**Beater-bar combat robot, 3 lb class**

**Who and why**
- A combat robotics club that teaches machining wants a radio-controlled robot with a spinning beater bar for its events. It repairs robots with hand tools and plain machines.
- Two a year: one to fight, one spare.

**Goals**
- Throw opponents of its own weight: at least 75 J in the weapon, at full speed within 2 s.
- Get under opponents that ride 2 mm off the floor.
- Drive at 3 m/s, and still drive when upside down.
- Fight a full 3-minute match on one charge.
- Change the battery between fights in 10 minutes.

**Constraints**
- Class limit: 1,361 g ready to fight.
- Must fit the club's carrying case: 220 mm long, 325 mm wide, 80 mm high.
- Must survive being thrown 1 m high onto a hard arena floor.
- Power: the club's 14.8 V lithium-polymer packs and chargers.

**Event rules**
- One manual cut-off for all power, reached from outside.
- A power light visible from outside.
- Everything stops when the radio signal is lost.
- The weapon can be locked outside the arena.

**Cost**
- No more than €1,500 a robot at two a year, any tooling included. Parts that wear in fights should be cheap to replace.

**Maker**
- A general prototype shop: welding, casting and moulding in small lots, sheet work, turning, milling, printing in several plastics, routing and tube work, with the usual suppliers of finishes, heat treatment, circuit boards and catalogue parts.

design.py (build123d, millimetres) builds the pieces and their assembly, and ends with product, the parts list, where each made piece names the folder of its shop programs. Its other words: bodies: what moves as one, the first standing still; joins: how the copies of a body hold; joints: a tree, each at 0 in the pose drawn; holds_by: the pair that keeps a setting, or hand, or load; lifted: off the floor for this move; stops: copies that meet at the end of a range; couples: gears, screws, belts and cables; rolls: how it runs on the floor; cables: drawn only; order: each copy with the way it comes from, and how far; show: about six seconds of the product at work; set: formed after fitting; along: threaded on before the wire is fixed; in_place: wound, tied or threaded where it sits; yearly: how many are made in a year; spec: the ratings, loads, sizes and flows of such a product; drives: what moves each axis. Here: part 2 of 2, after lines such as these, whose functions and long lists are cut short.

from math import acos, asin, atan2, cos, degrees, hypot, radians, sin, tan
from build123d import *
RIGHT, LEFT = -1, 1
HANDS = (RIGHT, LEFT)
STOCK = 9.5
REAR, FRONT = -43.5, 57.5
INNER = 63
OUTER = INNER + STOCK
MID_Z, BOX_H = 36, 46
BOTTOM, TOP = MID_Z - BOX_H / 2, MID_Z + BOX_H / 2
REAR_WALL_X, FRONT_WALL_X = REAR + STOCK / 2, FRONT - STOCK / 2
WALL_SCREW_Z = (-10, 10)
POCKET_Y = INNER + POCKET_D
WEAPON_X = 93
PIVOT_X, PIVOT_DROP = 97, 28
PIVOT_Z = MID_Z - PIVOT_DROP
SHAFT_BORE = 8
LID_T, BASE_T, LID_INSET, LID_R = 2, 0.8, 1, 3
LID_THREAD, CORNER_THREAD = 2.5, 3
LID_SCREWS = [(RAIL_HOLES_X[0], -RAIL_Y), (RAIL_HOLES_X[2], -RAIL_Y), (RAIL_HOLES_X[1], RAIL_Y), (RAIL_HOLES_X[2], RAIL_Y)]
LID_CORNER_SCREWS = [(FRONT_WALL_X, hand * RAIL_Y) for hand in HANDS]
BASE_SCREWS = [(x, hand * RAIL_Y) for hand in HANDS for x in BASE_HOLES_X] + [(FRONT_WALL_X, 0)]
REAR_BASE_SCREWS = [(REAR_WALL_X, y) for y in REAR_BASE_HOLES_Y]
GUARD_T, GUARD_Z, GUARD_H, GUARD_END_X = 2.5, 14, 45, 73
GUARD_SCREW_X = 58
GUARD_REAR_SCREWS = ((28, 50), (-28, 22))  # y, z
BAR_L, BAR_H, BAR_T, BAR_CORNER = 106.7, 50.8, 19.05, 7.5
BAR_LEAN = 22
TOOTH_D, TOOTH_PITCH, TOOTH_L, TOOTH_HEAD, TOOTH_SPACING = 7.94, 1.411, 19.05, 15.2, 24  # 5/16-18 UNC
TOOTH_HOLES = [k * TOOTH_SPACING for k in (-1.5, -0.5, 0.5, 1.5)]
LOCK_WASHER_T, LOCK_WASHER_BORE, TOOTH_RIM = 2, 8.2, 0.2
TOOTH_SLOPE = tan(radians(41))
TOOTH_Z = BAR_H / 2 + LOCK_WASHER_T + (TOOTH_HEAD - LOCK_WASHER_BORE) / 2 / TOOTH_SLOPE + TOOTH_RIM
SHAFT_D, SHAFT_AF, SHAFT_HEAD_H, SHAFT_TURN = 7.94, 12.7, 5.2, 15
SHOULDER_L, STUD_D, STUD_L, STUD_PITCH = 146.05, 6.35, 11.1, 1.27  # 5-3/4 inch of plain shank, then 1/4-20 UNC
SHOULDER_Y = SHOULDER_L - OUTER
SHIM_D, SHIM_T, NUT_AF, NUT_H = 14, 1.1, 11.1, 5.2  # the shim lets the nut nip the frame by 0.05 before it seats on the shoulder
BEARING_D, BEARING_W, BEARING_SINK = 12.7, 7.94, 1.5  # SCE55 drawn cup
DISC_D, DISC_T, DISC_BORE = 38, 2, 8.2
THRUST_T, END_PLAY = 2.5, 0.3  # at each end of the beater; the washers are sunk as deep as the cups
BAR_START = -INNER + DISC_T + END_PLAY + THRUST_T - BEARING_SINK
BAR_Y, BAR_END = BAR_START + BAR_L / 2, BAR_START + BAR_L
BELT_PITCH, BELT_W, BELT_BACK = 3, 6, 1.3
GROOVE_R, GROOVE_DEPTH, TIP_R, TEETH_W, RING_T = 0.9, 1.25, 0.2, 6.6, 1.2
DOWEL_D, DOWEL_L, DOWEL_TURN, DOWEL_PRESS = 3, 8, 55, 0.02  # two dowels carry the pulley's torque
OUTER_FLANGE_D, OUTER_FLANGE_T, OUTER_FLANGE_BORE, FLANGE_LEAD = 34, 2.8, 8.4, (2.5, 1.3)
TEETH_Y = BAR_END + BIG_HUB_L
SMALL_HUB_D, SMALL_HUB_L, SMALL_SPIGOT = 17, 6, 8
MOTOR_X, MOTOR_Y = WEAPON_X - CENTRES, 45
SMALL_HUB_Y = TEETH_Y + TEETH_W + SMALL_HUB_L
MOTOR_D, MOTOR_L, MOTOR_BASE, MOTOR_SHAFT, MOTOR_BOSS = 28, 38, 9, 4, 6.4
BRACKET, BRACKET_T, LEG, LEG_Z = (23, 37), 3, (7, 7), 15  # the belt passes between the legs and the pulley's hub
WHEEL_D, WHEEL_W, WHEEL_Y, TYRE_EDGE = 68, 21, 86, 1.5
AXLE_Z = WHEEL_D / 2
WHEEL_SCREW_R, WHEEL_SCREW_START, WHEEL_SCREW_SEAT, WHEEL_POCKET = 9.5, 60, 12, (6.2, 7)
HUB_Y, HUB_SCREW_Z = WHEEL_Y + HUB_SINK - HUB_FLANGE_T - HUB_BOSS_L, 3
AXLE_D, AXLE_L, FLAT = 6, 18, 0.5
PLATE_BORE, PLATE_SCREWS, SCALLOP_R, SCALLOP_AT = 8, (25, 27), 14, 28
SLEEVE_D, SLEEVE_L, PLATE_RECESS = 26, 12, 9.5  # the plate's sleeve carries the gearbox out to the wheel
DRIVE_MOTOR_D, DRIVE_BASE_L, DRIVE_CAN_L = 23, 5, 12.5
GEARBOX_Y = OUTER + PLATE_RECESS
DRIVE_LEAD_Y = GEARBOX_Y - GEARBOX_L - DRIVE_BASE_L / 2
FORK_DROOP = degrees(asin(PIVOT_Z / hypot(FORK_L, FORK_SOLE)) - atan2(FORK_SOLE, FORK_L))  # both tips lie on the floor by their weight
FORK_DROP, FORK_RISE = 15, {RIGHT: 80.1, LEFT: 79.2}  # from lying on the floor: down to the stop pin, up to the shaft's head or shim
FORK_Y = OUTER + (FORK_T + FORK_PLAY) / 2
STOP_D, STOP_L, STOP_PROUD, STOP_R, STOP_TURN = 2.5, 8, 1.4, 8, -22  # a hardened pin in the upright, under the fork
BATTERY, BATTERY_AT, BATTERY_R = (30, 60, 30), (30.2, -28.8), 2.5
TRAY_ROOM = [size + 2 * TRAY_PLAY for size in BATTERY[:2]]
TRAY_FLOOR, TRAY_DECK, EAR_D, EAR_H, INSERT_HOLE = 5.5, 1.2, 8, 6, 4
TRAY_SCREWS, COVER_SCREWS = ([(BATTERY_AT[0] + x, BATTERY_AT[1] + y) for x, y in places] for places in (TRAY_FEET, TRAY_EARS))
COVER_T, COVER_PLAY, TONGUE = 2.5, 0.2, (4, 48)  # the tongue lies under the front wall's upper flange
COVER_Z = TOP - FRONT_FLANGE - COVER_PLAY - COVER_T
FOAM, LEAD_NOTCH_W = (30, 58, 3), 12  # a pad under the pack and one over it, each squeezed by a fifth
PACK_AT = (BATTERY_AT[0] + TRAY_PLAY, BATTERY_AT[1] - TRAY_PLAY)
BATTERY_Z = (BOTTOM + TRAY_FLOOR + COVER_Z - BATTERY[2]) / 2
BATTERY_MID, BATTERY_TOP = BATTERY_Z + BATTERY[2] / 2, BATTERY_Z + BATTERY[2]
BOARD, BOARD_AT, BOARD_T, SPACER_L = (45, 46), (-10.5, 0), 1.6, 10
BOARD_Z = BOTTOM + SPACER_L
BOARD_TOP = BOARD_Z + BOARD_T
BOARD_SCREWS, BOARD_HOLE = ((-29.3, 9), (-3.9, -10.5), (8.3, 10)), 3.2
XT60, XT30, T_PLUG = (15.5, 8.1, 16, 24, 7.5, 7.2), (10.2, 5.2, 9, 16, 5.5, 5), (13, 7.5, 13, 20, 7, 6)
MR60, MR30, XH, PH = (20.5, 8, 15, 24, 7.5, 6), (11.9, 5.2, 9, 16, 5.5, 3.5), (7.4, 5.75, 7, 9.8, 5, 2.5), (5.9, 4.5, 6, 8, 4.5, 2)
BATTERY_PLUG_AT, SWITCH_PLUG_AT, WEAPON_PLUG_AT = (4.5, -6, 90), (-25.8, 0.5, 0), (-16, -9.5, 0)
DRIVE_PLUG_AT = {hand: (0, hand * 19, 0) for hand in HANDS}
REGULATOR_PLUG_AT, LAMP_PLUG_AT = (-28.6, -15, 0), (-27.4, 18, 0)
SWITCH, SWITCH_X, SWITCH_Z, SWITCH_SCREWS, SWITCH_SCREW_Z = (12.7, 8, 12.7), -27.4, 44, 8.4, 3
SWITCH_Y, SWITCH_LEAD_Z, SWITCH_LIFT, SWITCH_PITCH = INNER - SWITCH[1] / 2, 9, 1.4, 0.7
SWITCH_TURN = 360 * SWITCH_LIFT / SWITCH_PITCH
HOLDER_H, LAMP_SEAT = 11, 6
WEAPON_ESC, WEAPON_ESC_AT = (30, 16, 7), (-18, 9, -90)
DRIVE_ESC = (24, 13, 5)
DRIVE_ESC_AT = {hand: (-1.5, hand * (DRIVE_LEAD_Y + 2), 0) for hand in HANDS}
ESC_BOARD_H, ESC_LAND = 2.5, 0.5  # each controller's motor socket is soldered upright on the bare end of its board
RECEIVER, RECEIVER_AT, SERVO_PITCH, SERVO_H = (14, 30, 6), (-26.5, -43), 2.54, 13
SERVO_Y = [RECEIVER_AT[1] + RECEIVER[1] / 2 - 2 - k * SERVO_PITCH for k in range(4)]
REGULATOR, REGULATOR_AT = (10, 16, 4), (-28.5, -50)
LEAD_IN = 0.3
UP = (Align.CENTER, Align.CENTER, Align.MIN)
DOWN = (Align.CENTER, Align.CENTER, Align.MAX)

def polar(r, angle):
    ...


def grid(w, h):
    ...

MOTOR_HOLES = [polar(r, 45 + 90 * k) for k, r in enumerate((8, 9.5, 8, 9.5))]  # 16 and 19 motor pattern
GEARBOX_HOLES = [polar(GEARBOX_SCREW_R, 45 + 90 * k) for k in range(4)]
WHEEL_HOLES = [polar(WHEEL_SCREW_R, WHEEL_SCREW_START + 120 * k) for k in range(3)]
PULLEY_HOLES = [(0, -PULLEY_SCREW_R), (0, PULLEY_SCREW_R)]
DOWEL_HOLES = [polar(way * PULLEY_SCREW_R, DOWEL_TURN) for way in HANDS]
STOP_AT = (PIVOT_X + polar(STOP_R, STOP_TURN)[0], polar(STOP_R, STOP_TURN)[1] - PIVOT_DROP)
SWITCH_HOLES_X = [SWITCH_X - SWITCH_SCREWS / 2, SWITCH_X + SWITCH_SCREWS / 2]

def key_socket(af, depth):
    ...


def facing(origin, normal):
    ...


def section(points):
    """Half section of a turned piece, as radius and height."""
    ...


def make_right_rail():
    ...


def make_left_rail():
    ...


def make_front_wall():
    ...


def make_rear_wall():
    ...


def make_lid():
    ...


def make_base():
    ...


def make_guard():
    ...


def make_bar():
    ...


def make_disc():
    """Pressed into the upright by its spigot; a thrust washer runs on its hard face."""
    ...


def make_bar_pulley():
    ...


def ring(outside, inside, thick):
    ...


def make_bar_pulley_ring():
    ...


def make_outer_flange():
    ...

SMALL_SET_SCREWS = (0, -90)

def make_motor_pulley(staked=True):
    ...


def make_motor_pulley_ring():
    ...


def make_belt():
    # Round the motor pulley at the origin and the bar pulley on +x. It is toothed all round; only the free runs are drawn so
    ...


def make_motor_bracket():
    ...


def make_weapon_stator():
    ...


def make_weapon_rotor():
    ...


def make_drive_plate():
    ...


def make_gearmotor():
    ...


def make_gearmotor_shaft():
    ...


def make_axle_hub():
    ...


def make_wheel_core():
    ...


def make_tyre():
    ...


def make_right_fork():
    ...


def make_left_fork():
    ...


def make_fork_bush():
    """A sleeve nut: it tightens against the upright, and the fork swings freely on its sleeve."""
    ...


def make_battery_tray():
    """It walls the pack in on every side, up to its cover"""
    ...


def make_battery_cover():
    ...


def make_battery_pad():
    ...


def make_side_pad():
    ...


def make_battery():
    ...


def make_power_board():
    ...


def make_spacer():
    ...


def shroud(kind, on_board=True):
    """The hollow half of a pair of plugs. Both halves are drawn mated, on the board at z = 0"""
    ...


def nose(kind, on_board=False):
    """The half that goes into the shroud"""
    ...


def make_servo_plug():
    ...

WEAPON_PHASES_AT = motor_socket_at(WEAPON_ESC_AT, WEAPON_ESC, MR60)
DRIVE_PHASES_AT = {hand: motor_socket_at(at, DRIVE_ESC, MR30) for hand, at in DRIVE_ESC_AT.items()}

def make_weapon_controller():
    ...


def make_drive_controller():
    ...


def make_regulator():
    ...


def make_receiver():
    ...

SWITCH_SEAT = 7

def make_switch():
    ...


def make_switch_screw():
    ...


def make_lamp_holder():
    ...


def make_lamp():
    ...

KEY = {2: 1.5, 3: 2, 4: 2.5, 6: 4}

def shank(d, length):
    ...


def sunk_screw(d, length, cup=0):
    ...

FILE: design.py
def cap_screw(d, length):
    head = {2: 3.8, 2.5: 4.5, 3: 5.5, 4: 7}[d] / 2
    with BuildPart() as part:
        revolve(section([*shank(d, length), (d / 2, 0), (head, 0), (head, 0.9 * d), (head - 0.08 * d, d), (0, d)]))
        with Locations((0, 0, d)):
            key_socket({2: 1.5, 2.5: 2, 3: 2.5, 4: 3}[d], 0.55 * d)
    return part.part


def domed_screw(d, length, head, rim, height, crown):
    with BuildPart() as part:
        with BuildSketch(Plane.XZ):
            with BuildLine():
                Polyline((crown, height), (0, height), *shank(d, length), (d / 2, 0), (head, 0), (head, rim))
                RadiusArc((head, rim), (crown, height), -head)
            make_face()
        revolve()
    return part.part


def button_screw(d, length):
    with BuildPart() as part:
        add(domed_screw(d, length, 0.95 * d, d / 12, 0.55 * d, 0.42 * d))
        with Locations((0, 0, 0.55 * d)):
            key_socket(KEY[d], 0.36 * d)
    return part.part


def pan_screw(d, length):
    head, height = {4: (4, 3.1), 5: (4.75, 3.7)}[d]
    with BuildPart() as part:
        add(domed_screw(d, length, head, 0.45 * height, height, 0.55 * head))
        with Locations((0, 0, height)):
            for turn in (0, 90):
                Box(d, 0.2 * d, 0.6 * height, rotation=(0, 0, turn), align=DOWN, mode=Mode.SUBTRACT)
    return part.part


def set_screw(d, length):
    with BuildPart() as part:
        revolve(section([*shank(d, length), (d / 2, 0), (0, 0)]))
        key_socket(d / 2, 0.39 * length)
    return part.part


def hexagon(af, height):
    """A hexagon with both ends chamfered, standing on z = 0."""
    edge = af * 0.06
    with BuildPart() as part:
        with BuildSketch():
            RegularPolygon(af / 2, 6, major_radius=False)
        extrude(amount=height)
        revolve(section([(0, 0), (af / 2 - 0.05, 0), (0.6 * af, edge), (0.6 * af, height - edge), (af / 2 - 0.05, height), (0, height)]), mode=Mode.INTERSECT)
    return part.part


def make_needle_bearing():
    with BuildPart() as part:
        Cylinder(BEARING_D / 2, BEARING_W, align=UP)
        fillet(part.edges().filter_by(GeomType.CIRCLE), 1)
        Hole((SHAFT_D + 0.04) / 2)
    return part.part


def hex_bolt(d, length, af, head):
    with BuildPart() as part:
        add(hexagon(af, head))
        revolve(section([*shank(d, length), (d / 2, 0), (0, 0)]))
    return part.part


def make_shaft():
    """A shoulder bolt: its plain shank lies in both uprights, and the nut tightens against its shoulder."""
    r = SHAFT_D / 2
    with BuildPart() as part:
        add(hexagon(SHAFT_AF, SHAFT_HEAD_H))
        revolve(section([*shank(STUD_D, SHOULDER_L + STUD_L), (STUD_D / 2, -SHOULDER_L), (r - 0.1, -SHOULDER_L), (r, 0.3 - SHOULDER_L), (r, 0), (0, 0)]))
    return part.part


def make_shaft_nut():
    with BuildPart() as part:
        add(hexagon(NUT_AF, 3.6))
        Cylinder(5.2, NUT_H, align=UP)
        fillet(part.edges().group_by(Axis.Z)[-1], 1)
        Hole(STUD_D / 2)
    return part.part


def make_thrust_washer():
    with BuildPart() as part:
        Cylinder(BEARING_D / 2, THRUST_T, align=UP)
        Hole(DISC_BORE / 2)
        chamfer(part.edges().filter_by(GeomType.CIRCLE), LEAD_IN)
    return part.part


def dowel(d, length):
    with BuildPart() as part:
        Cylinder(d / 2, length, align=UP)
        chamfer(part.edges().filter_by(GeomType.CIRCLE), d / 10)
    return part.part


TOOTH_HEAD_H = TOOTH_RIM + (TOOTH_HEAD - TOOTH_D) / 2 / TOOTH_SLOPE


def make_tooth():
    with BuildPart() as part:
        revolve(section([*shank(TOOTH_D, TOOTH_L), (TOOTH_D / 2, -TOOTH_HEAD_H), (TOOTH_HEAD / 2, -TOOTH_RIM), (TOOTH_HEAD / 2, 0), (0, 0)]))
        key_socket(4.76, 3.5)
    return part.part


def make_lock_washer():
    with BuildPart() as part:
        add(ring(14.6, LOCK_WASHER_BORE, LOCK_WASHER_T))
        Box(TOOTH_HEAD, 0.6, LOCK_WASHER_T, align=(Align.MAX, Align.CENTER, Align.MIN), mode=Mode.SUBTRACT)
    return part.part


def make_insert():
    with BuildPart() as part:
        Cylinder(2, 4, align=DOWN)
        Hole(1.5)
    return part.part


# Places

def out(hand, x, y, z, turn=0):
    """On that side of the robot, with z pointing outward."""
    return Location((x, hand * y, z), (-90 * hand, 0, turn))


def inward(hand, x, y, z):
    return Location((x, hand * y, z), (90 * hand, 0, 0))


def under(x, y):
    return Location((x, y, BOTTOM - BASE_T), (180, 0, 0))


def radial(r, angle, z):
    return facing((*polar(r, angle), z), polar(1, angle))


SPIN = Location((WEAPON_X, 0, MID_Z), (0, -BAR_LEAN, 0))
ON_BAR = SPIN * Pos(0, BAR_Y, 0) * Plane((0, 0, 0), (0, 1, 0), (1, 0, 0)).location
TEETH_AT = [(x, 1) for x in TOOTH_HOLES[::3]] + [(x, -1) for x in TOOTH_HOLES[1:3]]
ON_MOTOR = out(LEFT, MOTOR_X, MOTOR_Y, MID_Z)
ROTOR_TURN = 135
ON_MOTOR_PULLEY = inward(LEFT, MOTOR_X, SMALL_HUB_Y, MID_Z) * Rot(0, 0, -ROTOR_TURN)
WHEEL_TURN = {RIGHT: 0, LEFT: 90}


def on_shaft(y):
    return SPIN * out(LEFT, 0, y, 0)


def on_axle(hand, y):
    return out(hand, 0, y, AXLE_Z, WHEEL_TURN[hand])


def on_base(x, y, turn, up=0):
    return Location((x, y, BOTTOM + up), (0, 0, turn))


def on_board(x, y, turn):
    return Location((x, y, BOARD_TOP), (0, 0, turn))


def on_pivot(hand):
    return Location((PIVOT_X, hand * FORK_Y, PIVOT_Z), (90, 0, -FORK_DROOP))


if __name__ == "__main__":
    tooth, lock_washer, bearing = make_tooth(), make_lock_washer(), make_needle_bearing()
    disc, thrust_washer = make_disc(), make_thrust_washer()
    plate, gearmotor, axle, hub, core, tyre = make_drive_plate(), make_gearmotor(), make_gearmotor_shaft(), make_axle_hub(), make_wheel_core(), make_tyre()
    bush, stop_pin, pulley_dowel, pad, side_pad = make_fork_bush(), dowel(STOP_D, STOP_L), dowel(DOWEL_D, DOWEL_L), make_battery_pad(), make_side_pad()
    xt30_socket, xt30_plug, mr30_socket, mr30_plug, servo_plug = nose(XT30, True), shroud(XT30, False), shroud(MR30), nose(MR30), make_servo_plug()
    spacer, insert, drive_controller = make_spacer(), make_insert(), make_drive_controller()
    m2x12, lid_screw, button_m3x8, m3x20 = cap_screw(2, 12), cap_screw(LID_THREAD, 6), button_screw(3, 8), sunk_screw(3, 20)
    m3x6, m4x10 = button_screw(3, 6), hex_bolt(4, 10, 7, 2.8)
    m3x8, m4x14, m4x20, m6x10, m6x16 = sunk_screw(3, 8), sunk_screw(4, 14), sunk_screw(4, 20), sunk_screw(6, 10, 3.6), sunk_screw(6, 16, 3.6)
    m4x12, m5x10, m3x5, m4x4 = pan_screw(4, 12), pan_screw(5, 10), set_screw(3, 5), set_screw(4, 4)
    m4_washer, m6_washer = ring(9, 4.3, 0.8), ring(12, 6.4, 1.6)
    assembly = Compound(children=[
        out(RIGHT, 0, INNER, MID_Z) * make_right_rail(),  # Right rail-1
        inward(LEFT, 0, INNER, MID_Z) * make_left_rail(),  # Left rail-1
        Plane((FRONT - STOCK, 0, MID_Z), (0, 1, 0), (1, 0, 0)).location * make_front_wall(),  # Front wall-1
        Plane((REAR + STOCK, 0, MID_Z), (0, -1, 0), (-1, 0, 0)).location * make_rear_wall(),  # Rear wall-1
        *[out(hand, FRONT_WALL_X, OUTER, MID_Z + z) * m4x14 for hand in HANDS for z in WALL_SCREW_Z],  # Front wall screw
        *[out(hand, REAR_WALL_X, OUTER, MID_Z + z) * m4x20 for hand in HANDS for z in WALL_SCREW_Z],  # Rear wall screw
        Location((0, 0, BOTTOM - BASE_T)) * make_base(),  # Base-1
        *[under(x, y) * m3x6 for x, y in BASE_SCREWS],  # Base screw
        *[under(x, y) * button_m3x8 for x, y in REAR_BASE_SCREWS],  # Rear base screw
        Location((0, 0, TOP)) * make_lid(),  # Lid-1
        *[Location((x, y, TOP + LID_T)) * lid_screw for x, y in LID_SCREWS],  # Lid screw
        *[Location((x, y, TOP + LID_T)) * m3x6 for x, y in LID_CORNER_SCREWS],  # Lid corner screw
        Location((0, 0, GUARD_Z)) * make_guard(),  # Guard-1
        *[out(hand, GUARD_SCREW_X, OUTER + GUARD_T, MID_Z) * m6_washer for hand in HANDS],  # Guard washer
        *[out(hand, GUARD_SCREW_X, OUTER + GUARD_T + 1.6, MID_Z, 20) * m5x10 for hand in HANDS],  # Guard screw
        *[facing((REAR - GUARD_T, y, z), (-1, 0, 0)) * m4_washer for y, z in GUARD_REAR_SCREWS],  # Rear guard washer
        *[facing((REAR - GUARD_T - 0.8, y, z), (-1, 0, 0)) * m4x12 for y, z in GUARD_REAR_SCREWS],  # Rear guard screw

        out(RIGHT, WEAPON_X, OUTER, MID_Z, SHAFT_TURN) * make_shaft(),  # Shaft-1
        out(LEFT, WEAPON_X, OUTER, MID_Z) * ring(SHIM_D, SHAFT_BORE, SHIM_T),  # Shaft shim-1
        out(LEFT, WEAPON_X, SHOULDER_Y, MID_Z) * m6_washer,  # Shaft washer-1
        out(LEFT, WEAPON_X, SHOULDER_Y + 1.6, MID_Z, -SHAFT_TURN) * make_shaft_nut(),  # Shaft nut-1
        *[inward(hand, WEAPON_X, INNER, MID_Z) * disc for hand in HANDS],  # Disc
        *[inward(hand, WEAPON_X, INNER - DISC_T - END_PLAY, MID_Z) * thrust_washer for hand in HANDS],  # Thrust washer
        ON_BAR * make_bar(),  # Bar-1
        *[on_shaft(y) * bearing for y in (BAR_START + BEARING_SINK, BAR_END - BEARING_SINK - BEARING_W)],  # Needle bearing
        *[ON_BAR * facing((x, way * BAR_H / 2, 0), (0, way, 0)) * lock_washer for x, way in TEETH_AT],  # Lock washer
        *[ON_BAR * facing((x, way * TOOTH_Z, 0), (0, way, 0)) * tooth for x, way in TEETH_AT],  # Tooth
        on_shaft(BAR_END) * make_bar_pulley(),  # Bar pulley-1
        on_shaft(TEETH_Y - RING_T) * make_bar_pulley_ring(),  # Bar pulley ring-1
        on_shaft(TEETH_Y + TEETH_W) * make_outer_flange(),  # Outer flange-1
        *[on_shaft(TEETH_Y + TEETH_W + OUTER_FLANGE_T) * Pos(x, y) * m3x20 for x, y in PULLEY_HOLES],  # Pulley screw
        *[on_shaft(BAR_END - DOWEL_L / 2) * Pos(x, y) * pulley_dowel for x, y in DOWEL_HOLES],  # Pulley dowel
        out(LEFT, MOTOR_X, TEETH_Y + (TEETH_W - BELT_W) / 2, MID_Z) * make_belt(),  # Belt-1
        ON_MOTOR * make_motor_bracket(),  # Motor bracket-1
        *[out(LEFT, MOTOR_X, OUTER, MID_Z + z) * m4_washer for z in (-LEG_Z, LEG_Z)],  # Bracket washer
        *[out(LEFT, MOTOR_X, OUTER + 0.8, MID_Z + z) * m4x10 for z in (-LEG_Z, LEG_Z)],  # Bracket screw
        ON_MOTOR * make_weapon_stator(),  # Weapon stator-1
        ON_MOTOR * Rot(0, 0, ROTOR_TURN) * make_weapon_rotor(),  # Weapon rotor-1
        *[ON_MOTOR * Pos(x, y, BRACKET_T) * m3x8 for x, y in MOTOR_HOLES],  # Motor screw
        ON_MOTOR_PULLEY * make_motor_pulley(),  # Motor pulley-1
        ON_MOTOR_PULLEY * Pos(0, 0, SMALL_HUB_L + TEETH_W) * make_motor_pulley_ring(),  # Motor pulley ring-1
        *[ON_MOTOR_PULLEY * radial(MOTOR_SHAFT / 2 - flat + 5, a, SMALL_HUB_L / 2) * m3x5 for a, flat in zip(SMALL_SET_SCREWS, (FLAT, 0))],  # Pulley set screw

        *[out(hand, 0, OUTER, AXLE_Z) * plate for hand in HANDS],  # Drive plate
        *[inward(hand, x, POCKET_Y, AXLE_Z + z) * m3x6 for hand in HANDS for x, z in grid(*PLATE_SCREWS)],  # Plate screw
        *[out(hand, 0, GEARBOX_Y, AXLE_Z) * gearmotor for hand in HANDS],  # Gearmotor
        *[on_axle(hand, GEARBOX_Y) * axle for hand in HANDS],  # Gearmotor shaft
        *[out(hand, x, OUTER + SLEEVE_L, AXLE_Z + z) * m3x8 for hand in HANDS for x, z in GEARBOX_HOLES],  # Gearbox screw
        *[on_axle(hand, HUB_Y) * hub for hand in HANDS],  # Axle hub
        *[on_axle(hand, HUB_Y) * radial(AXLE_D / 2 - FLAT + 4, 180, HUB_SCREW_Z) * m4x4 for hand in HANDS],  # Hub set screw
        *[on_axle(hand, WHEEL_Y) * core for hand in HANDS],  # Wheel core
        *[on_axle(hand, WHEEL_Y) * tyre for hand in HANDS],  # Tyre
        *[on_axle(hand, WHEEL_Y) * Pos(x, y, WHEEL_SCREW_SEAT) * button_m3x8 for hand in HANDS for x, y in WHEEL_HOLES],  # Wheel screw

        *[inward(hand, PIVOT_X, INNER, PIVOT_Z) * m6x16 for hand in HANDS],  # Fork screw
        *[inward(hand, PIVOT_X, INNER, MID_Z + PIVOT_DROP) * m6x10 for hand in HANDS],  # Crown screw
        *[out(hand, PIVOT_X, OUTER, PIVOT_Z) * bush for hand in HANDS],  # Fork bush
        on_pivot(RIGHT) * make_right_fork(),  # Right fork-1
        on_pivot(LEFT) * make_left_fork(),  # Left fork-1
        *[inward(hand, STOP_AT[0], OUTER + STOP_PROUD, MID_Z + STOP_AT[1]) * stop_pin for hand in HANDS],  # Fork stop pin

        Location((*BATTERY_AT, BOTTOM)) * make_battery_tray(),  # Battery tray-1
        *[Location((x, y, BOTTOM), (180, 0, 0)) * insert for x, y in TRAY_SCREWS],  # Insert
        *[Location((x, y, COVER_Z)) * insert for x, y in COVER_SCREWS],  # Insert
        *[under(x, y) * m3x6 for x, y in TRAY_SCREWS],  # Tray screw
        Location((*PACK_AT, BATTERY_Z)) * make_battery(),  # Battery-1
        *[Location((*BATTERY_AT, z)) * pad for z in (BOTTOM + TRAY_FLOOR, COVER_Z - FOAM[2])],  # Battery pad
        Plane((BATTERY_AT[0] - TRAY_ROOM[0] / 2, BATTERY_AT[1], BATTERY_MID), (0, 1, 0), (1, 0, 0)).location * side_pad,  # Side pad-1
        inward(LEFT, BATTERY_AT[0], BATTERY_AT[1] + TRAY_ROOM[1] / 2, BATTERY_MID) * side_pad,  # Side pad-2
        Location((*BATTERY_AT, COVER_Z)) * make_battery_cover(),  # Battery cover-1
        *[Location((x, y, COVER_Z + COVER_T)) * m3x6 for x, y in COVER_SCREWS],  # Cover screw
        *[Location((x, y, BOTTOM)) * spacer for x, y in BOARD_SCREWS],  # Spacer
        *[under(x, y) * m3x6 for x, y in BOARD_SCREWS],  # Spacer screw
        Location((0, 0, BOARD_Z)) * make_power_board(),  # Power board-1
        *[Location((x, y, BOARD_TOP)) * m3x6 for x, y in BOARD_SCREWS],  # Board screw
        on_board(*BATTERY_PLUG_AT) * shroud(XT60),  # Battery socket-1
        on_board(*BATTERY_PLUG_AT) * nose(XT60),  # Battery plug-1
        on_board(*SWITCH_PLUG_AT) * shroud(T_PLUG),  # Switch socket-1
        on_board(*SWITCH_PLUG_AT) * nose(T_PLUG),  # Switch plug-1
        on_board(*WEAPON_PLUG_AT) * nose(XT60, True),  # Weapon socket-1
        on_board(*WEAPON_PLUG_AT) * shroud(XT60, False),  # Weapon plug-1
        *[on_board(*at) * xt30_socket for at in DRIVE_PLUG_AT.values()],  # XT30 socket
        *[on_board(*at) * xt30_plug for at in DRIVE_PLUG_AT.values()],  # XT30 plug
        on_board(*REGULATOR_PLUG_AT) * shroud(XH),  # XH socket-1
        on_board(*REGULATOR_PLUG_AT) * nose(XH),  # XH plug-1
        on_board(*LAMP_PLUG_AT) * shroud(PH),  # PH socket-1
        on_board(*LAMP_PLUG_AT) * nose(PH),  # PH plug-1
        on_base(*WEAPON_ESC_AT) * make_weapon_controller(),  # Weapon controller-1
        on_base(*WEAPON_PHASES_AT, ESC_BOARD_H) * shroud(MR60),  # MR60 socket-1
        on_base(*WEAPON_PHASES_AT, ESC_BOARD_H) * nose(MR60),  # MR60 plug-1
        *[on_base(*at) * drive_controller for at in DRIVE_ESC_AT.values()],  # Drive controller
        *[on_base(*at, ESC_BOARD_H) * mr30_socket for at in DRIVE_PHASES_AT.values()],  # MR30 socket
        *[on_base(*at, ESC_BOARD_H) * mr30_plug for at in DRIVE_PHASES_AT.values()],  # MR30 plug
        Location((*RECEIVER_AT, BOTTOM)) * make_receiver(),  # Receiver-1
        *[Location((RECEIVER_AT[0], y, BOTTOM + RECEIVER[2])) * servo_plug for y in SERVO_Y],  # Servo plug
        Location((*REGULATOR_AT, BOTTOM + RECEIVER[2])) * make_regulator(),  # Regulator-1
        Location((SWITCH_X, -SWITCH_Y, SWITCH_Z)) * make_switch(),  # Power switch-1
        Location((SWITCH_X, -SWITCH_Y, SWITCH_Z + SWITCH_SEAT + SWITCH_LIFT)) * make_switch_screw(),  # Switch contact screw-1
        Location((SWITCH_X, SWITCH_Y, SWITCH_Z)) * make_lamp_holder(),  # Lamp holder-1
        Location((SWITCH_X, SWITCH_Y, SWITCH_Z + LAMP_SEAT)) * make_lamp(),  # Power lamp-1
        *[inward(hand, x, INNER - SWITCH[1], SWITCH_Z + SWITCH_SCREW_Z) * m2x12 for hand in HANDS for x in SWITCH_HOLES_X],  # Land screw
    ])


# Wiring

def lead(d, colour, *corners):
    """A wire from the first corner to the last, bent round the others at a little over three diameters."""
    corners = [Vector(c) for c in corners]
    ways = [(b - a).normalized() for a, b in zip(corners, corners[1:])]
    points = [(corners[0], ways[0])]
    for corner, before, after in zip(corners[1:], ways, ways[1:]):
        back = 3.15 * d * tan(acos(before.dot(after)) / 2)
        points += [(corner - before * back, before), (corner + after * back, after)]
    points.append((corners[-1], ways[-1]))
    points = points[:1] + [b for a, b in zip(points, points[1:]) if (b[0] - a[0]).length > 0.05]
    return {"d": d, "finish": colour + " rubber", "through": [["frame", [round(v, 2) for v in at], [round(v, 3) for v in way]] for at, way in points]}


def poles(at, pitch):
    """Colour and place of a plug's minus and plus wire."""
    x, y, turn = at
    return [(colour, x + polar(way * pitch / 2, turn)[0], y + polar(way * pitch / 2, turn)[1]) for colour, way in (("black", -1), ("red", 1))]

def harness():
    awg16, awg18, awg20, awg22, thin, servo = 2.6, 2.3, 1.6, 1.4, 1, 1.2
    xt60, xt30, t_plug, xh, ph = (BOARD_TOP + kind[3] for kind in (XT60, XT30, T_PLUG, XH, PH))
    mr60, mr30, plugs = BOTTOM + ESC_BOARD_H + MR60[3], BOTTOM + ESC_BOARD_H + MR30[3], BOTTOM + RECEIVER[2] + SERVO_H
    roof, high, low, floor = TOP - 2, SWITCH_Z + SWITCH_LEAD_Z, BOTTOM + 3.5, BOTTOM + 1.5
    esc_end, esc_side, rx = WEAPON_ESC_AT[1] - WEAPON_ESC[0] / 2, DRIVE_ESC_AT[LEFT][1] - DRIVE_ESC[1] / 2, RECEIVER_AT[0]
    wires = []
    for colour, x, y in poles(BATTERY_PLUG_AT, XT60[-1]):
        wires.append(lead(awg16, colour, (BATTERY_AT[0] - 4, y, BATTERY_TOP), (BATTERY_AT[0] - 12, y, roof), (x, y, roof), (x, y, xt60)))
    for _, x, y in poles(SWITCH_PLUG_AT, T_PLUG[-1]):
        wires.append(lead(awg16, "red", (x, y, t_plug), (x, y, high), (x, SWITCH[1] - INNER, high)))
    for colour, x, y in poles(WEAPON_PLUG_AT, XT60[-1]):
        wires.append(lead(awg16, colour, (x, y, xt60), (x, y, roof), (x, y - 16.5, roof), (x, y - 16.5, low), (x, esc_end, low)))
    phases = tuple(zip((-1, 0, 1), ("black", "red", "yellow")))
    for k, colour in phases:
        x, y, over, base_y = WEAPON_PHASES_AT[0] - k * MR60[-1], WEAPON_PHASES_AT[1], high + 2.7 * k, MOTOR_Y - MOTOR_BASE / 2
        tail = Vector(MOTOR_X, MID_Z) + Vector(polar(MOTOR_D / 2, 115 - 20 * k))
        wires.append(lead(awg18, colour, (x, y, mr60), (x, y, over), (tail.X - 5, base_y, over), (tail.X, base_y, tail.Y)))
    for hand in HANDS:
        for colour, x, y in poles(DRIVE_PLUG_AT[hand], XT30[-1]):
            riser = y + hand * 11
            wires.append(lead(awg20, colour, (x, y, xt30), (x, y, xt30 + 6), (x, riser, xt30 + 6), (x, riser, floor), (x, hand * esc_side, floor)))
        for k, colour in phases:
            (x, middle, _), (tail_x, tail_z) = DRIVE_PHASES_AT[hand], polar(DRIVE_MOTOR_D / 2, 145 + 11 * k)
            y = middle + k * MR30[-1]
            wires.append(lead(awg22, colour, (x, y, mr30), (x, y, AXLE_Z + tail_z), (tail_x, hand * DRIVE_LEAD_Y, AXLE_Z + tail_z)))
        y = SERVO_Y[2 if hand == RIGHT else 1]
        wires.append(lead(servo, "white", (rx, y, plugs), (rx, y, plugs + 5), (-16.5, y, plugs + 5), (-16.5, y, floor), (-8.4, y, floor), (-8.4, hand * esc_side, floor)))
    x, y = WEAPON_PLUG_AT[0], SERVO_Y[0]
    wires.append(lead(servo, "white", (rx, y, plugs), (rx, y, plugs + 5), (x, y, plugs + 5), (x, y, low), (x, esc_end, low)))
    deck, near, far = BOTTOM + RECEIVER[2] + 1.5, REGULATOR_AT[1] + REGULATOR[1] / 2, REGULATOR_AT[1] - REGULATOR[1] / 2
    for colour, x, y in poles(REGULATOR_PLUG_AT, XH[-1]):
        side = REGULATOR_AT[0] - 3.5 + 0.5 * (x - REGULATOR_PLUG_AT[0])
        wires.append(lead(thin, colour, (x, y, xh), (x, y, xh + 5), (side, y - 10, xh + 5), (side, y - 10, deck), (side, near, deck)))
    for colour, x, y in poles((rx - SERVO_PITCH / 2, SERVO_Y[3], 0), SERVO_PITCH):  # ground on the outer pin, 5 V on the middle one
        wires.append(lead(thin, colour, (x, far, deck), (x, far - 3.5, deck), (x, far - 3.5, plugs + 5), (x, y, plugs + 5), (x, y, plugs)))
    for colour, x, y in poles(LAMP_PLUG_AT, PH[-1]):
        wires.append(lead(thin, colour, (x, y, ph), (x, y, mr60 + 1.5), (x, SWITCH_Y, mr60 + 1.5), (x, SWITCH_Y, SWITCH_Z + LAMP_SEAT - 4)))
    x, y = rx - 2, RECEIVER_AT[1] + RECEIVER[1] / 2  # the aerial; its free end is taped to the plastic rear wall
    wires.append(lead(thin, "grey", (x, y, low), (x, y + 3.5, low), (x, y + 3.5, MID_Z), (REAR + STOCK + thin / 2, y + 3.5, high)))
    return wires


# Product

def made(folder, material, finish):
    return {"folder": folder, "material": material, "finish": finish}


def screw(name, finish="blackened steel"):
    return {"bought": name, "finish": finish}


def unit(name, material, finish, grams, threads=()):
    return {"bought": name, "material": material, "finish": finish, "grams": grams, **({"threads": list(threads)} if threads else {})}


def thread(male, d, pitch, z0, z1, at=(0, 0)):
    return {"male": male, "d": d, "pitch": pitch, "from": [*at, z0], "to": [*at, z1]}


def copies(name, *numbers):
    return [f"{name}-{n}" for n in numbers]


def put(names, way, travel):
    return {"put": [names] if isinstance(names, str) else names, "from": list(way), "travel": travel}


def each(names, way, travel):
    return [put(name, way, travel) for name in names]


def plug_of(socket):
    return socket.replace("socket", "plug")


BOARD_SOCKETS = ["Battery socket-1", "Switch socket-1", "Weapon socket-1", *copies("XT30 socket", 1, 2), "XH socket-1", "PH socket-1"]
CONTROLLERS, MOTOR_SOCKETS = ["Weapon controller-1", *copies("Drive controller", 1, 2)], ["MR60 socket-1", *copies("MR30 socket", 1, 2)]
ABOVE, BELOW, AHEAD, BEHIND, TO_LEFT, TO_RIGHT = (0, 0, 1), (0, 0, -1), (1, 0, 0), (-1, 0, 0), (0, 1, 0), (0, -1, 0)
BAR_UP = (-sin(radians(BAR_LEAN)), 0, cos(radians(BAR_LEAN)))
BAR_DOWN = tuple(-v for v in BAR_UP)
SIDES = ((RIGHT, "right", 1), (LEFT, "left", 2))


def rail_steps(hand, name, n):
    outside, inside = (0, hand, 0), (0, -hand, 0)
    four = range(4 * n - 3, 4 * n + 1)
    steps = [{"put": [f"{name.capitalize()} rail-1"]}, put([f"Disc-{n}", f"Fork screw-{n}", f"Crown screw-{n}"], inside, 25),
             *each([f"Fork stop pin-{n}", f"{name.capitalize()} fork-1", f"Fork bush-{n}"], outside, 15),
             put(f"Drive plate-{n}", outside, 15), put(copies("Plate screw", *four), inside, 20),
             put([f"Gearmotor-{n}", f"Gearmotor shaft-{n}"], inside, 50), put(copies("Gearbox screw", *four), outside, 15),
             put(["Power switch-1", "Switch contact screw-1"] if hand == RIGHT else "@lamp", inside, 15), put(copies("Land screw", 2 * n - 1, 2 * n), inside, 15)]
    if hand == LEFT:
        steps += [put("@weapon motor", inside, 40), put(copies("Bracket washer", 1, 2), outside, 10), put(copies("Bracket screw", 1, 2), outside, 15)]
    return {"group": f"{name} side", "steps": steps}


def running_gear(hand, name, n):
    outside = (0, hand, 0)
    return [put(f"Axle hub-{n}", outside, 25), put(f"Hub set screw-{n}", BEHIND if hand == RIGHT else ABOVE, 10),
            {"group": f"{name} wheel", "steps": [{"put": [f"Wheel core-{n}"]}, {"put": [f"Tyre-{n}"], "in_place": "poured"}]},
            put(f"@{name} wheel", outside, 25), put(copies("Wheel screw", 3 * n - 2, 3 * n - 1, 3 * n), outside, 25)]


ALUMINIUM, STEEL = "aluminium 6061-T6", "alloy steel 42CrMo4"
WEAPON_MOTOR = "brushless outrunner motor 2838, 2000 rpm/V, 14.8 V 40 A"
GEARMOTOR = "22 mm planetary gearmotor 34:1 with brushless motor 1806, 2300 rpm/V, 14.8 V 6 A"
POWER_SWITCH = "screw power switch 60 A, M4 contact screw"

product = {
    "name": "Beater-bar combat robot",
    "yearly": 2,
    "pieces": {
        "Right rail": made("right_rail", ALUMINIUM, "#757b86 paint"),
        "Left rail": made("left_rail", ALUMINIUM, "#757b86 paint"),
        "Front wall": made("front_wall", ALUMINIUM, "black paint"),
        "Rear wall": made("rear_wall", "HDPE", "black plastic"),
        "Lid": {**made("lid", "PC", "#3a3a62 paint"), "inside": "black plastic"},
        "Base": made("base", "aluminium 7075-T6", "black anodised aluminium"),
        "Guard": made("guard", "PP", "#1b1c1e plastic"),
        "Bar": made("bar", ALUMINIUM, "#202124 paint"),
        "Disc": made("disc", ALUMINIUM, "#62635f anodised aluminium"),
        "Bar pulley": made("bar_pulley", ALUMINIUM, "#8e1219 anodised aluminium"),
        "Bar pulley ring": made("bar_pulley_ring", ALUMINIUM, "#62635f anodised aluminium"),
        "Outer flange": made("outer_flange", ALUMINIUM, "#6f706c anodised aluminium"),
        "Motor pulley": {**made("motor_pulley", ALUMINIUM, "aluminium"), "set": True},
        "Motor pulley ring": made("motor_pulley_ring", ALUMINIUM, "aluminium"),
        "Motor bracket": made("motor_bracket", ALUMINIUM, "aluminium"),
        "Drive plate": made("drive_plate", ALUMINIUM, "#b0160f anodised aluminium"),
        "Axle hub": made("axle_hub", ALUMINIUM, "aluminium"),
        "Wheel core": made("wheel_core", "PA12", "#7c1017 plastic"),
        "Tyre": made("tyre", "silicone", "#9c8685 plastic"),
        "Right fork": made("right_fork", "wear steel 450 HB", "blackened steel"),
        "Left fork": made("left_fork", "wear steel 450 HB", "blackened steel"),
        "Fork bush": made("fork_bush", "steel C45", "blackened steel"),
        "Battery tray": made("battery_tray", "PA12", "black plastic"),
        "Battery cover": made("battery_cover", "PA12", "black plastic"),
        "Battery pad": made("battery_pad", "foam", "dark grey plastic"),
        "Side pad": made("side_pad", "foam", "dark grey plastic"),
        "Lamp holder": made("lamp_holder", "PA12", "grey plastic"),
        "Power board": made("power_board", "FR4", "green plastic"),

        "Shaft": unit("hexagon head shoulder bolt 5/16 x 5-3/4 inch, thread 1/4-20, heat-treated, ground shank", STEEL, "steel", 64,
                      [thread(True, STUD_D, STUD_PITCH, -SHOULDER_L, -SHOULDER_L - STUD_L)]),
        "Shaft nut": unit("thin nylon-insert lock nut 1/4-20", STEEL, "zinc steel", 2.3, [thread(False, STUD_D, STUD_PITCH, 0, NUT_H)]),
        "Shaft shim": unit("shim washer DIN 988, 8 x 14 x 1.1", "spring steel", "steel", 0.9),
        "Shaft washer": screw("ISO7089 M6", "zinc steel"),
        "Tooth": unit("flat head socket screw 5/16-18 x 3/4 inch", STEEL, "#55524e paint", 8.5, [thread(True, TOOTH_D, TOOTH_PITCH, -TOOTH_HEAD_H, -TOOTH_L)]),
        "Lock washer": unit("split lock washer 5/16 inch", "spring steel", "blackened steel", 1.7),
        "Needle bearing": unit("drawn cup needle bearing SCE55, 7.94 x 12.7 x 7.94", "bearing steel 100Cr6", "steel", 3.5),
        "Thrust washer": unit("oil-filled bronze thrust washer 8.2 x 12.7 x 2.5", "sintered bronze", "bronze", 1.2),
        "Belt": unit("timing belt HTD 192-3M-6", "rubber", "black rubber", 2.8),
        "Weapon stator": unit(WEAPON_MOTOR, ALUMINIUM, "copper", 42, [thread(False, 3, 0.5, 0, -6, at) for at in MOTOR_HOLES]),
        "Weapon rotor": unit(WEAPON_MOTOR, "steel C45", "blackened steel", 30),
        "Gearmotor": unit(GEARMOTOR, "steel C45", "dark grey paint", 47, [thread(False, 3, 0.5, 0, -6.5, at) for at in GEARBOX_HOLES]),
        "Gearmotor shaft": unit(GEARMOTOR, "hardened shaft steel", "steel", 6),
        "Battery": unit("lithium polymer pack with leads, 4S 14.8 V 850 mAh 75C", "PVC", "#2f3b46 plastic", 96),
        "Weapon controller": unit("brushless speed controller 45 A 14.8 V, with current limit, failsafe and low-voltage cut-off", "FR4", "#26282b plastic", 9),
        "Drive controller": unit("reversing brushless speed controller 20 A 14.8 V, with current limit, failsafe and low-voltage cut-off", "FR4", "#1f5c46 plastic", 4),
        "Receiver": unit("radio receiver 2.4 GHz 5 V, with failsafe", "ABS", "black plastic", 4),
        "Regulator": unit("voltage regulator module 14.8 V to 5 V 1 A", "FR4", "#1f5c46 plastic", 1.5),
        "Power switch": unit(POWER_SWITCH, "PA6", "white plastic", 2, [thread(False, 4, SWITCH_PITCH, 0, SWITCH_SEAT)]),
        "Switch contact screw": unit(POWER_SWITCH, STEEL, "blackened steel", 1.4, [thread(True, 4, SWITCH_PITCH, 0, -6)]),
        "Power lamp": {"bought": "LED 3", "finish": "white plastic"},
        "Battery socket": unit("XT60 board socket, male, 30 A, 60 A peak", "PA6", "yellow plastic", 3.3),
        "Battery plug": unit("XT60 cable plug, female, 30 A, 60 A peak", "PA6", "yellow plastic", 3.5),
        "Switch socket": unit("T-plug socket, female, 30 A, 60 A peak", "PA6", "red plastic", 2.3),
        "Switch plug": unit("T-plug cable plug, male, 30 A, 60 A peak", "PA6", "red plastic", 1.9),
        "Weapon socket": unit("XT60 board socket, female, 30 A, 60 A peak", "PA6", "yellow plastic", 3.5),
        "Weapon plug": unit("XT60 cable plug, male, 30 A, 60 A peak", "PA6", "yellow plastic", 3.3),
        "XT30 socket": unit("XT30 board socket, female, 15 A, 30 A peak", "PA6", "yellow plastic", 0.9),
        "XT30 plug": unit("XT30 cable plug, male, 15 A, 30 A peak", "PA6", "yellow plastic", 0.9),
        "MR60 socket": unit("MR60 upright board socket, 3 poles, 30 A, 60 A peak", "PA6", "yellow plastic", 3.5),
        "MR60 plug": unit("MR60 cable plug, 3 poles, 30 A, 60 A peak", "PA6", "yellow plastic", 3.5),
        "MR30 socket": unit("MR30 upright board socket, 3 poles, 15 A, 30 A peak", "PA6", "yellow plastic", 1),
        "MR30 plug": unit("MR30 cable plug, 3 poles, 15 A, 30 A peak", "PA6", "yellow plastic", 1),
        "XH socket": unit("JST XH board socket, 2 poles, 3 A", "PA6", "white plastic", 0.2),
        "XH plug": unit("JST XH cable plug, 2 poles, 3 A", "PA6", "white plastic", 0.2),
        "PH socket": unit("JST PH board socket, 2 poles, 2 A", "PA6", "white plastic", 0.1),
        "PH plug": unit("JST PH cable plug, 2 poles, 2 A", "PA6", "white plastic", 0.1),
        "Servo plug": unit("servo plug, 3 poles at 2.54", "PA6", "black plastic", 0.3),
        "Spacer": unit("aluminium hexagon spacer M3 x 10", ALUMINIUM, "aluminium", 0.4, [thread(False, 3, 0.5, 0, SPACER_L)]),
        "Insert": {"bought": "INSERT M3x4"},
        "Fork stop pin": unit("hardened dowel pin ISO 8734, 2.5 m6 x 8", "bearing steel 100Cr6", "steel", 0.3),
        "Pulley dowel": screw("ISO2338 3x8", "steel"),
        "Front wall screw": screw("ISO10642 M4x14"),
        "Rear wall screw": screw("ISO10642 M4x20"),
        "Pulley screw": screw("ISO10642 M3x20"),
        "Motor screw": screw("ISO10642 M3x8"),
        "Gearbox screw": screw("ISO10642 M3x8"),
        "Fork screw": screw("ISO10642 M6x16"),
        "Crown screw": screw("ISO10642 M6x10", "#4a3a30 paint"),
        **{name: screw("ISO7380 M3x6") for name in ("Base screw", "Plate screw", "Tray screw", "Cover screw", "Spacer screw", "Board screw")},
        "Rear base screw": screw("ISO7380 M3x8"),
        "Lid screw": screw("ISO4762 M2.5x6"),
        "Lid corner screw": screw("ISO7380 M3x6", "stainless steel"),
        "Bracket screw": screw("ISO4017 M4x10"),  # a spanner reaches them between rail and wheel, to tension the belt
        "Bracket washer": screw("ISO7089 M4", "zinc steel"),
        "Guard screw": screw("ISO7045 M5x10"),
        "Guard washer": screw("ISO7089 M6", "zinc steel"),
        "Rear guard screw": screw("ISO7045 M4x12"),
        "Rear guard washer": screw("ISO7089 M4", "zinc steel"),
        "Wheel screw": screw("ISO7380 M3x8"),
        "Land screw": screw("ISO4762 M2x12"),
        "Pulley set screw": screw("ISO4026 M3x5"),
        "Hub set screw": screw("ISO4026 M4x4"),
    },
    "bodies": {
        "frame": ["Right rail-1"],
        "beater": ["Bar-1", "Bar pulley-1", "Bar pulley ring-1", "Outer flange-1", *copies("Needle bearing", 1, 2), *copies("Pulley screw", 1, 2),
                   *copies("Pulley dowel", 1, 2), *copies("Thrust washer", 1, 2), *copies("Tooth", 1, 2, 3, 4), *copies("Lock washer", 1, 2, 3, 4)],
        "weapon rotor": ["Weapon rotor-1", "Motor pulley-1", "Motor pulley ring-1", *copies("Pulley set screw", 1, 2)],
        **{f"{name} wheel": [f"{piece}-{n}" for piece in ("Gearmotor shaft", "Axle hub", "Hub set screw", "Wheel core", "Tyre")]
           + copies("Wheel screw", 3 * n - 2, 3 * n - 1, 3 * n) for _, name, n in SIDES},
        **{f"{name} fork": [f"{name.capitalize()} fork-1"] for _, name, _ in SIDES},
        "switch screw": ["Switch contact screw-1"],
    },
    # All threads in metal take medium threadlocker, except the lid's screws, the weapon lock and the switch's contact screw; no join says so
    # The shaft's nut is tightened to 5 N m against the bolt's shoulder, so the bar keeps its end play; each fork's bush to 5 N m against its upright.
    "joins": [
        *[[name, "Bar-1", "press"] for name in (*copies("Needle bearing", 1, 2), *copies("Pulley dowel", 1, 2), "Thrust washer-1")],
        ["Thrust washer-2", "Outer flange-1", "press"],
        *[[f"{piece}-{n}", f"{name.capitalize()} rail-1", "press"] for piece in ("Disc", "Fork stop pin") for _, name, n in SIDES],
        ["Bar pulley ring-1", "Bar pulley-1", "press"], ["Motor pulley-1", "Motor pulley ring-1", "stake"],
        *[[f"Tyre-{n}", f"Wheel core-{n}", "overmould"] for n in (1, 2)],
        *[[f"Insert-{n}", "Battery tray-1", "press"] for n in range(1, 6)],  # knurled, and melted in with an iron
        ["Power lamp-1", "Lamp holder-1", "glue"],
        # Double-sided tape
        *[[name, "Base-1", "glue"] for name in (*CONTROLLERS, "Receiver-1")],
        *[[name, "Battery tray-1", "glue"] for name in ("Battery pad-1", *copies("Side pad", 1, 2))],
        ["Battery pad-2", "Battery cover-1", "glue"], ["Regulator-1", "Receiver-1", "glue"],
        *[[name, "Power board-1", "solder"] for name in BOARD_SOCKETS],
        *[[name, carrier, "solder"] for name, carrier in zip(MOTOR_SOCKETS, CONTROLLERS)],
        # Held by their sprung contacts, and pulled out by hand
        *[[plug_of(name), name, "press"] for name in (*BOARD_SOCKETS, *MOTOR_SOCKETS)],
        *[[f"Servo plug-{n}", "Receiver-1", "press"] for n in (1, 2, 3, 4)],
    ],
    "joints": [
        *[{"name": f"{name} wheel", "type": "hinge", "on": "frame", "moves": f"{name} wheel", "at": [0, hand * HUB_Y, AXLE_Z], "axis": TO_LEFT} for hand, name, _ in SIDES],
        {"name": "beater", "type": "hinge", "on": "frame", "moves": "beater", "at": [WEAPON_X, BAR_Y, MID_Z], "axis": TO_RIGHT},
        {"name": "weapon rotor", "type": "hinge", "on": "frame", "moves": "weapon rotor", "at": [MOTOR_X, MOTOR_Y, MID_Z], "axis": TO_RIGHT},
        *[{"name": f"{name} fork", "type": "hinge", "on": "frame", "moves": f"{name} fork", "at": [PIVOT_X, hand * FORK_Y, PIVOT_Z], "axis": TO_RIGHT,
           "range": [-FORK_DROP, FORK_RISE[hand]], "holds_by": "load", "lifted": True} for hand, name, _ in SIDES],  # lifted only for the swing below the floor
        {"name": "power switch", "type": "screw", "on": "frame", "moves": "switch screw", "at": [SWITCH_X, -SWITCH_Y, SWITCH_Z], "axis": BELOW,
         "pitch": SWITCH_PITCH, "range": [0, SWITCH_TURN]},
    ],
    "stops": [{"joint": f"{name} fork", "at": end, "between": [f"{name.capitalize()} fork-1", stop]} for hand, name, n in SIDES
              for end, stop in ((-FORK_DROP, f"Fork stop pin-{n}"), (FORK_RISE[hand], "Shaft-1" if hand == RIGHT else "Shaft shim-1"))],
    "couples": [{"follows": "weapon rotor", "drive": "beater", "between": ["Motor pulley-1", "Bar pulley-1"], "belt": "Belt-1"}],
    "drives": [
        *[{"joint": f"{name} wheel", "by": [f"Gearmotor-{n}", f"Gearmotor shaft-{n}"], "rated": 0.25, "peak": 0.6, "speed": 6000} for _, name, n in SIDES],
        {"joint": "beater", "by": ["Weapon stator-1", "Weapon rotor-1"], "rated": 0.2, "peak": 0.33, "speed": 84000},
    ],
    "rolls": {"along": AHEAD, "wheels": [[f"{name} wheel", f"Tyre-{n}"] for _, name, n in SIDES]},
    # Battery rail: 4S pack, 14.8 V, 64 A at 75C. XT60 and 16 AWG to the board; its plus goes through a 60 A fuse, which only a short opens,
    #   and by a T-plug through the 60 A screw switch, which cuts everything.
    # Switched rail: 14.8 V, 52 A at most (weapon 40 A, each drive 6 A, both held there by their controllers), about 12 A in a fight.
    #   Weapon motor: 45 A controller limited to 40 A, fed by a female XT60 and 16 AWG; three 18 AWG phase leads to its MR60 socket.
    #   Each gearmotor: 20 A reversing controller limited to 6 A, fed by a female XT30 and 20 AWG; three 22 AWG phase leads to its MR30 socket.
    #   Power lamp: 8 mA through the board's resistor, by a PH plug. Regulator: through a 0.5 A fuse, by an XH plug.
    # 5 V rail: regulator, 1 A, by a servo plug to the receiver. One servo lead (signal and ground, drawn as one cable) runs to each controller.
    # The motors are sensorless and brake electrically; on loss of signal or a flat pack all three controllers stop.
    # The pack is charged outside the robot; its balance lead, tucked under the cover, is not drawn
    "cables": harness(),
    "order": [
        {"group": "motor pulley", "steps": [{"put": ["Motor pulley-1"]}, put("Motor pulley ring-1", TO_RIGHT, 8)]},
        {"group": "weapon motor", "steps": [
            {"put": ["Motor bracket-1"]}, put(["Weapon stator-1", "Weapon rotor-1"], TO_RIGHT, 50), put(copies("Motor screw", 1, 2, 3, 4), TO_LEFT, 40),
            put("@motor pulley", TO_LEFT, 35), put("Pulley set screw-1", (-1, 0, -1), 12), put("Pulley set screw-2", (-1, 0, 1), 12)]},
        {"group": "lamp", "steps": [{"put": ["Lamp holder-1"]}, put("Power lamp-1", BELOW, 15)]},
        *[rail_steps(*side) for side in SIDES],
        {"group": "bar pulley", "steps": [{"put": ["Bar pulley-1"]}, put("Bar pulley ring-1", TO_RIGHT, 8)]},
        {"group": "beater", "steps": [
            {"put": ["Bar-1"]}, *each(["Needle bearing-1", "Thrust washer-1"], TO_RIGHT, 15), put(["Needle bearing-2", *copies("Pulley dowel", 1, 2)], TO_LEFT, 15),
            put(copies("Lock washer", 1, 2), BAR_UP, 8), put(copies("Tooth", 1, 2), BAR_UP, 22),
            put(copies("Lock washer", 3, 4), BAR_DOWN, 8), put(copies("Tooth", 3, 4), BAR_DOWN, 22),
            put("@bar pulley", TO_LEFT, 10), *each(["Outer flange-1", "Thrust washer-2"], TO_LEFT, 10), put(copies("Pulley screw", 1, 2), TO_LEFT, 25)]},
        {"group": "tray", "steps": [
            {"put": ["Battery tray-1"]}, put(copies("Insert", 1, 2, 3), BELOW, 8), put(copies("Insert", 4, 5), ABOVE, 8),
            put("Battery pad-1", ABOVE, 40), put(copies("Side pad", 1, 2), ABOVE, 35)]},
        {"group": "cover", "steps": [{"put": ["Battery cover-1"]}, put("Battery pad-2", BELOW, 10)]},
        {"group": "board", "steps": [{"put": ["Power board-1"]}, put(BOARD_SOCKETS, ABOVE, 10)]},
        *[{"group": f"controller {n}", "steps": [{"put": [carrier]}, put(name, ABOVE, 10)]} for n, (name, carrier) in enumerate(zip(MOTOR_SOCKETS, CONTROLLERS), 1)],
        {"group": "floor", "steps": [
            {"put": ["Base-1"]}, *each(["@controller 1", "@controller 2", "@controller 3", "Receiver-1"], ABOVE, 25), put("Regulator-1", ABOVE, 15),
            put(copies("Spacer", 1, 2, 3), ABOVE, 20), put(copies("Spacer screw", 1, 2, 3), BELOW, 10),
            put("@board", ABOVE, 15), put(copies("Board screw", 1, 2, 3), ABOVE, 25)]},
        {"put": ["@right side"]},
        put(["Front wall-1", "Rear wall-1"], TO_LEFT, 50), put(copies("Front wall screw", 1, 2) + copies("Rear wall screw", 1, 2), TO_RIGHT, 25),
        put("@left side", TO_LEFT, 70), put(copies("Front wall screw", 3, 4) + copies("Rear wall screw", 3, 4), TO_LEFT, 25),
        put("@floor", BELOW, 40), put(copies("Base screw", *range(1, len(BASE_SCREWS) + 1)) + copies("Rear base screw", 1, 2), BELOW, 10),
        put("@tray", ABOVE, 50), put(copies("Tray screw", 1, 2, 3), BELOW, 10),
        # With the motor slid forward the belt goes through the wall and over the motor's pulley; the beater's pulley is hooked into its loop on the way in.
        {"put": ["Belt-1"], "in_place": "threaded"}, put("@beater", AHEAD, 50),
        put("Shaft-1", TO_RIGHT, 165), *each(["Shaft shim-1", "Shaft washer-1", "Shaft nut-1"], TO_LEFT, 15),
        *[step for side in SIDES for step in running_gear(*side)],
        put("Guard-1", ABOVE, 65),
        *each(["Guard washer-1", "Guard screw-1"], TO_RIGHT, 15), *each(["Guard washer-2", "Guard screw-2"], TO_LEFT, 15),
        put(copies("Rear guard washer", 1, 2), BEHIND, 12), put(copies("Rear guard screw", 1, 2), BEHIND, 18),
        *each(copies("Servo plug", 1, 2, 3, 4), ABOVE, 45), put([plug_of(name) for name in (*BOARD_SOCKETS[1:], *MOTOR_SOCKETS)], ABOVE, 45),
        put("Battery-1", ABOVE, 50), {"put": ["@cover"], "path": [[-TONGUE[0], 0, 0], [0, 0, 20]]}, put(copies("Cover screw", 1, 2), ABOVE, 12),
        put("Battery plug-1", ABOVE, 40),
        put("Lid-1", ABOVE, 30), put(copies("Lid screw", 1, 2, 3, 4) + copies("Lid corner screw", 1, 2), ABOVE, 12),
    ],
    "show": [
        {"move": {"power switch": SWITCH_TURN}, "seconds": 0.6},
        {"move": {"beater": 720}, "seconds": 1.2},
        {"move": {"beater": 2880, "roll": 220}, "seconds": 1.8, "steady": True},
        {"move": {"beater": 3960, "right fork": 22, "left fork": 22}, "seconds": 0.8, "steady": True},
        {"move": {"beater": 5760, "roll": 0, "right fork": 0, "left fork": 0}, "seconds": 1.6},
    ],
    "spec": {"grams": 1361, "size": [198, 290, 72], "volts": 14.8},
}
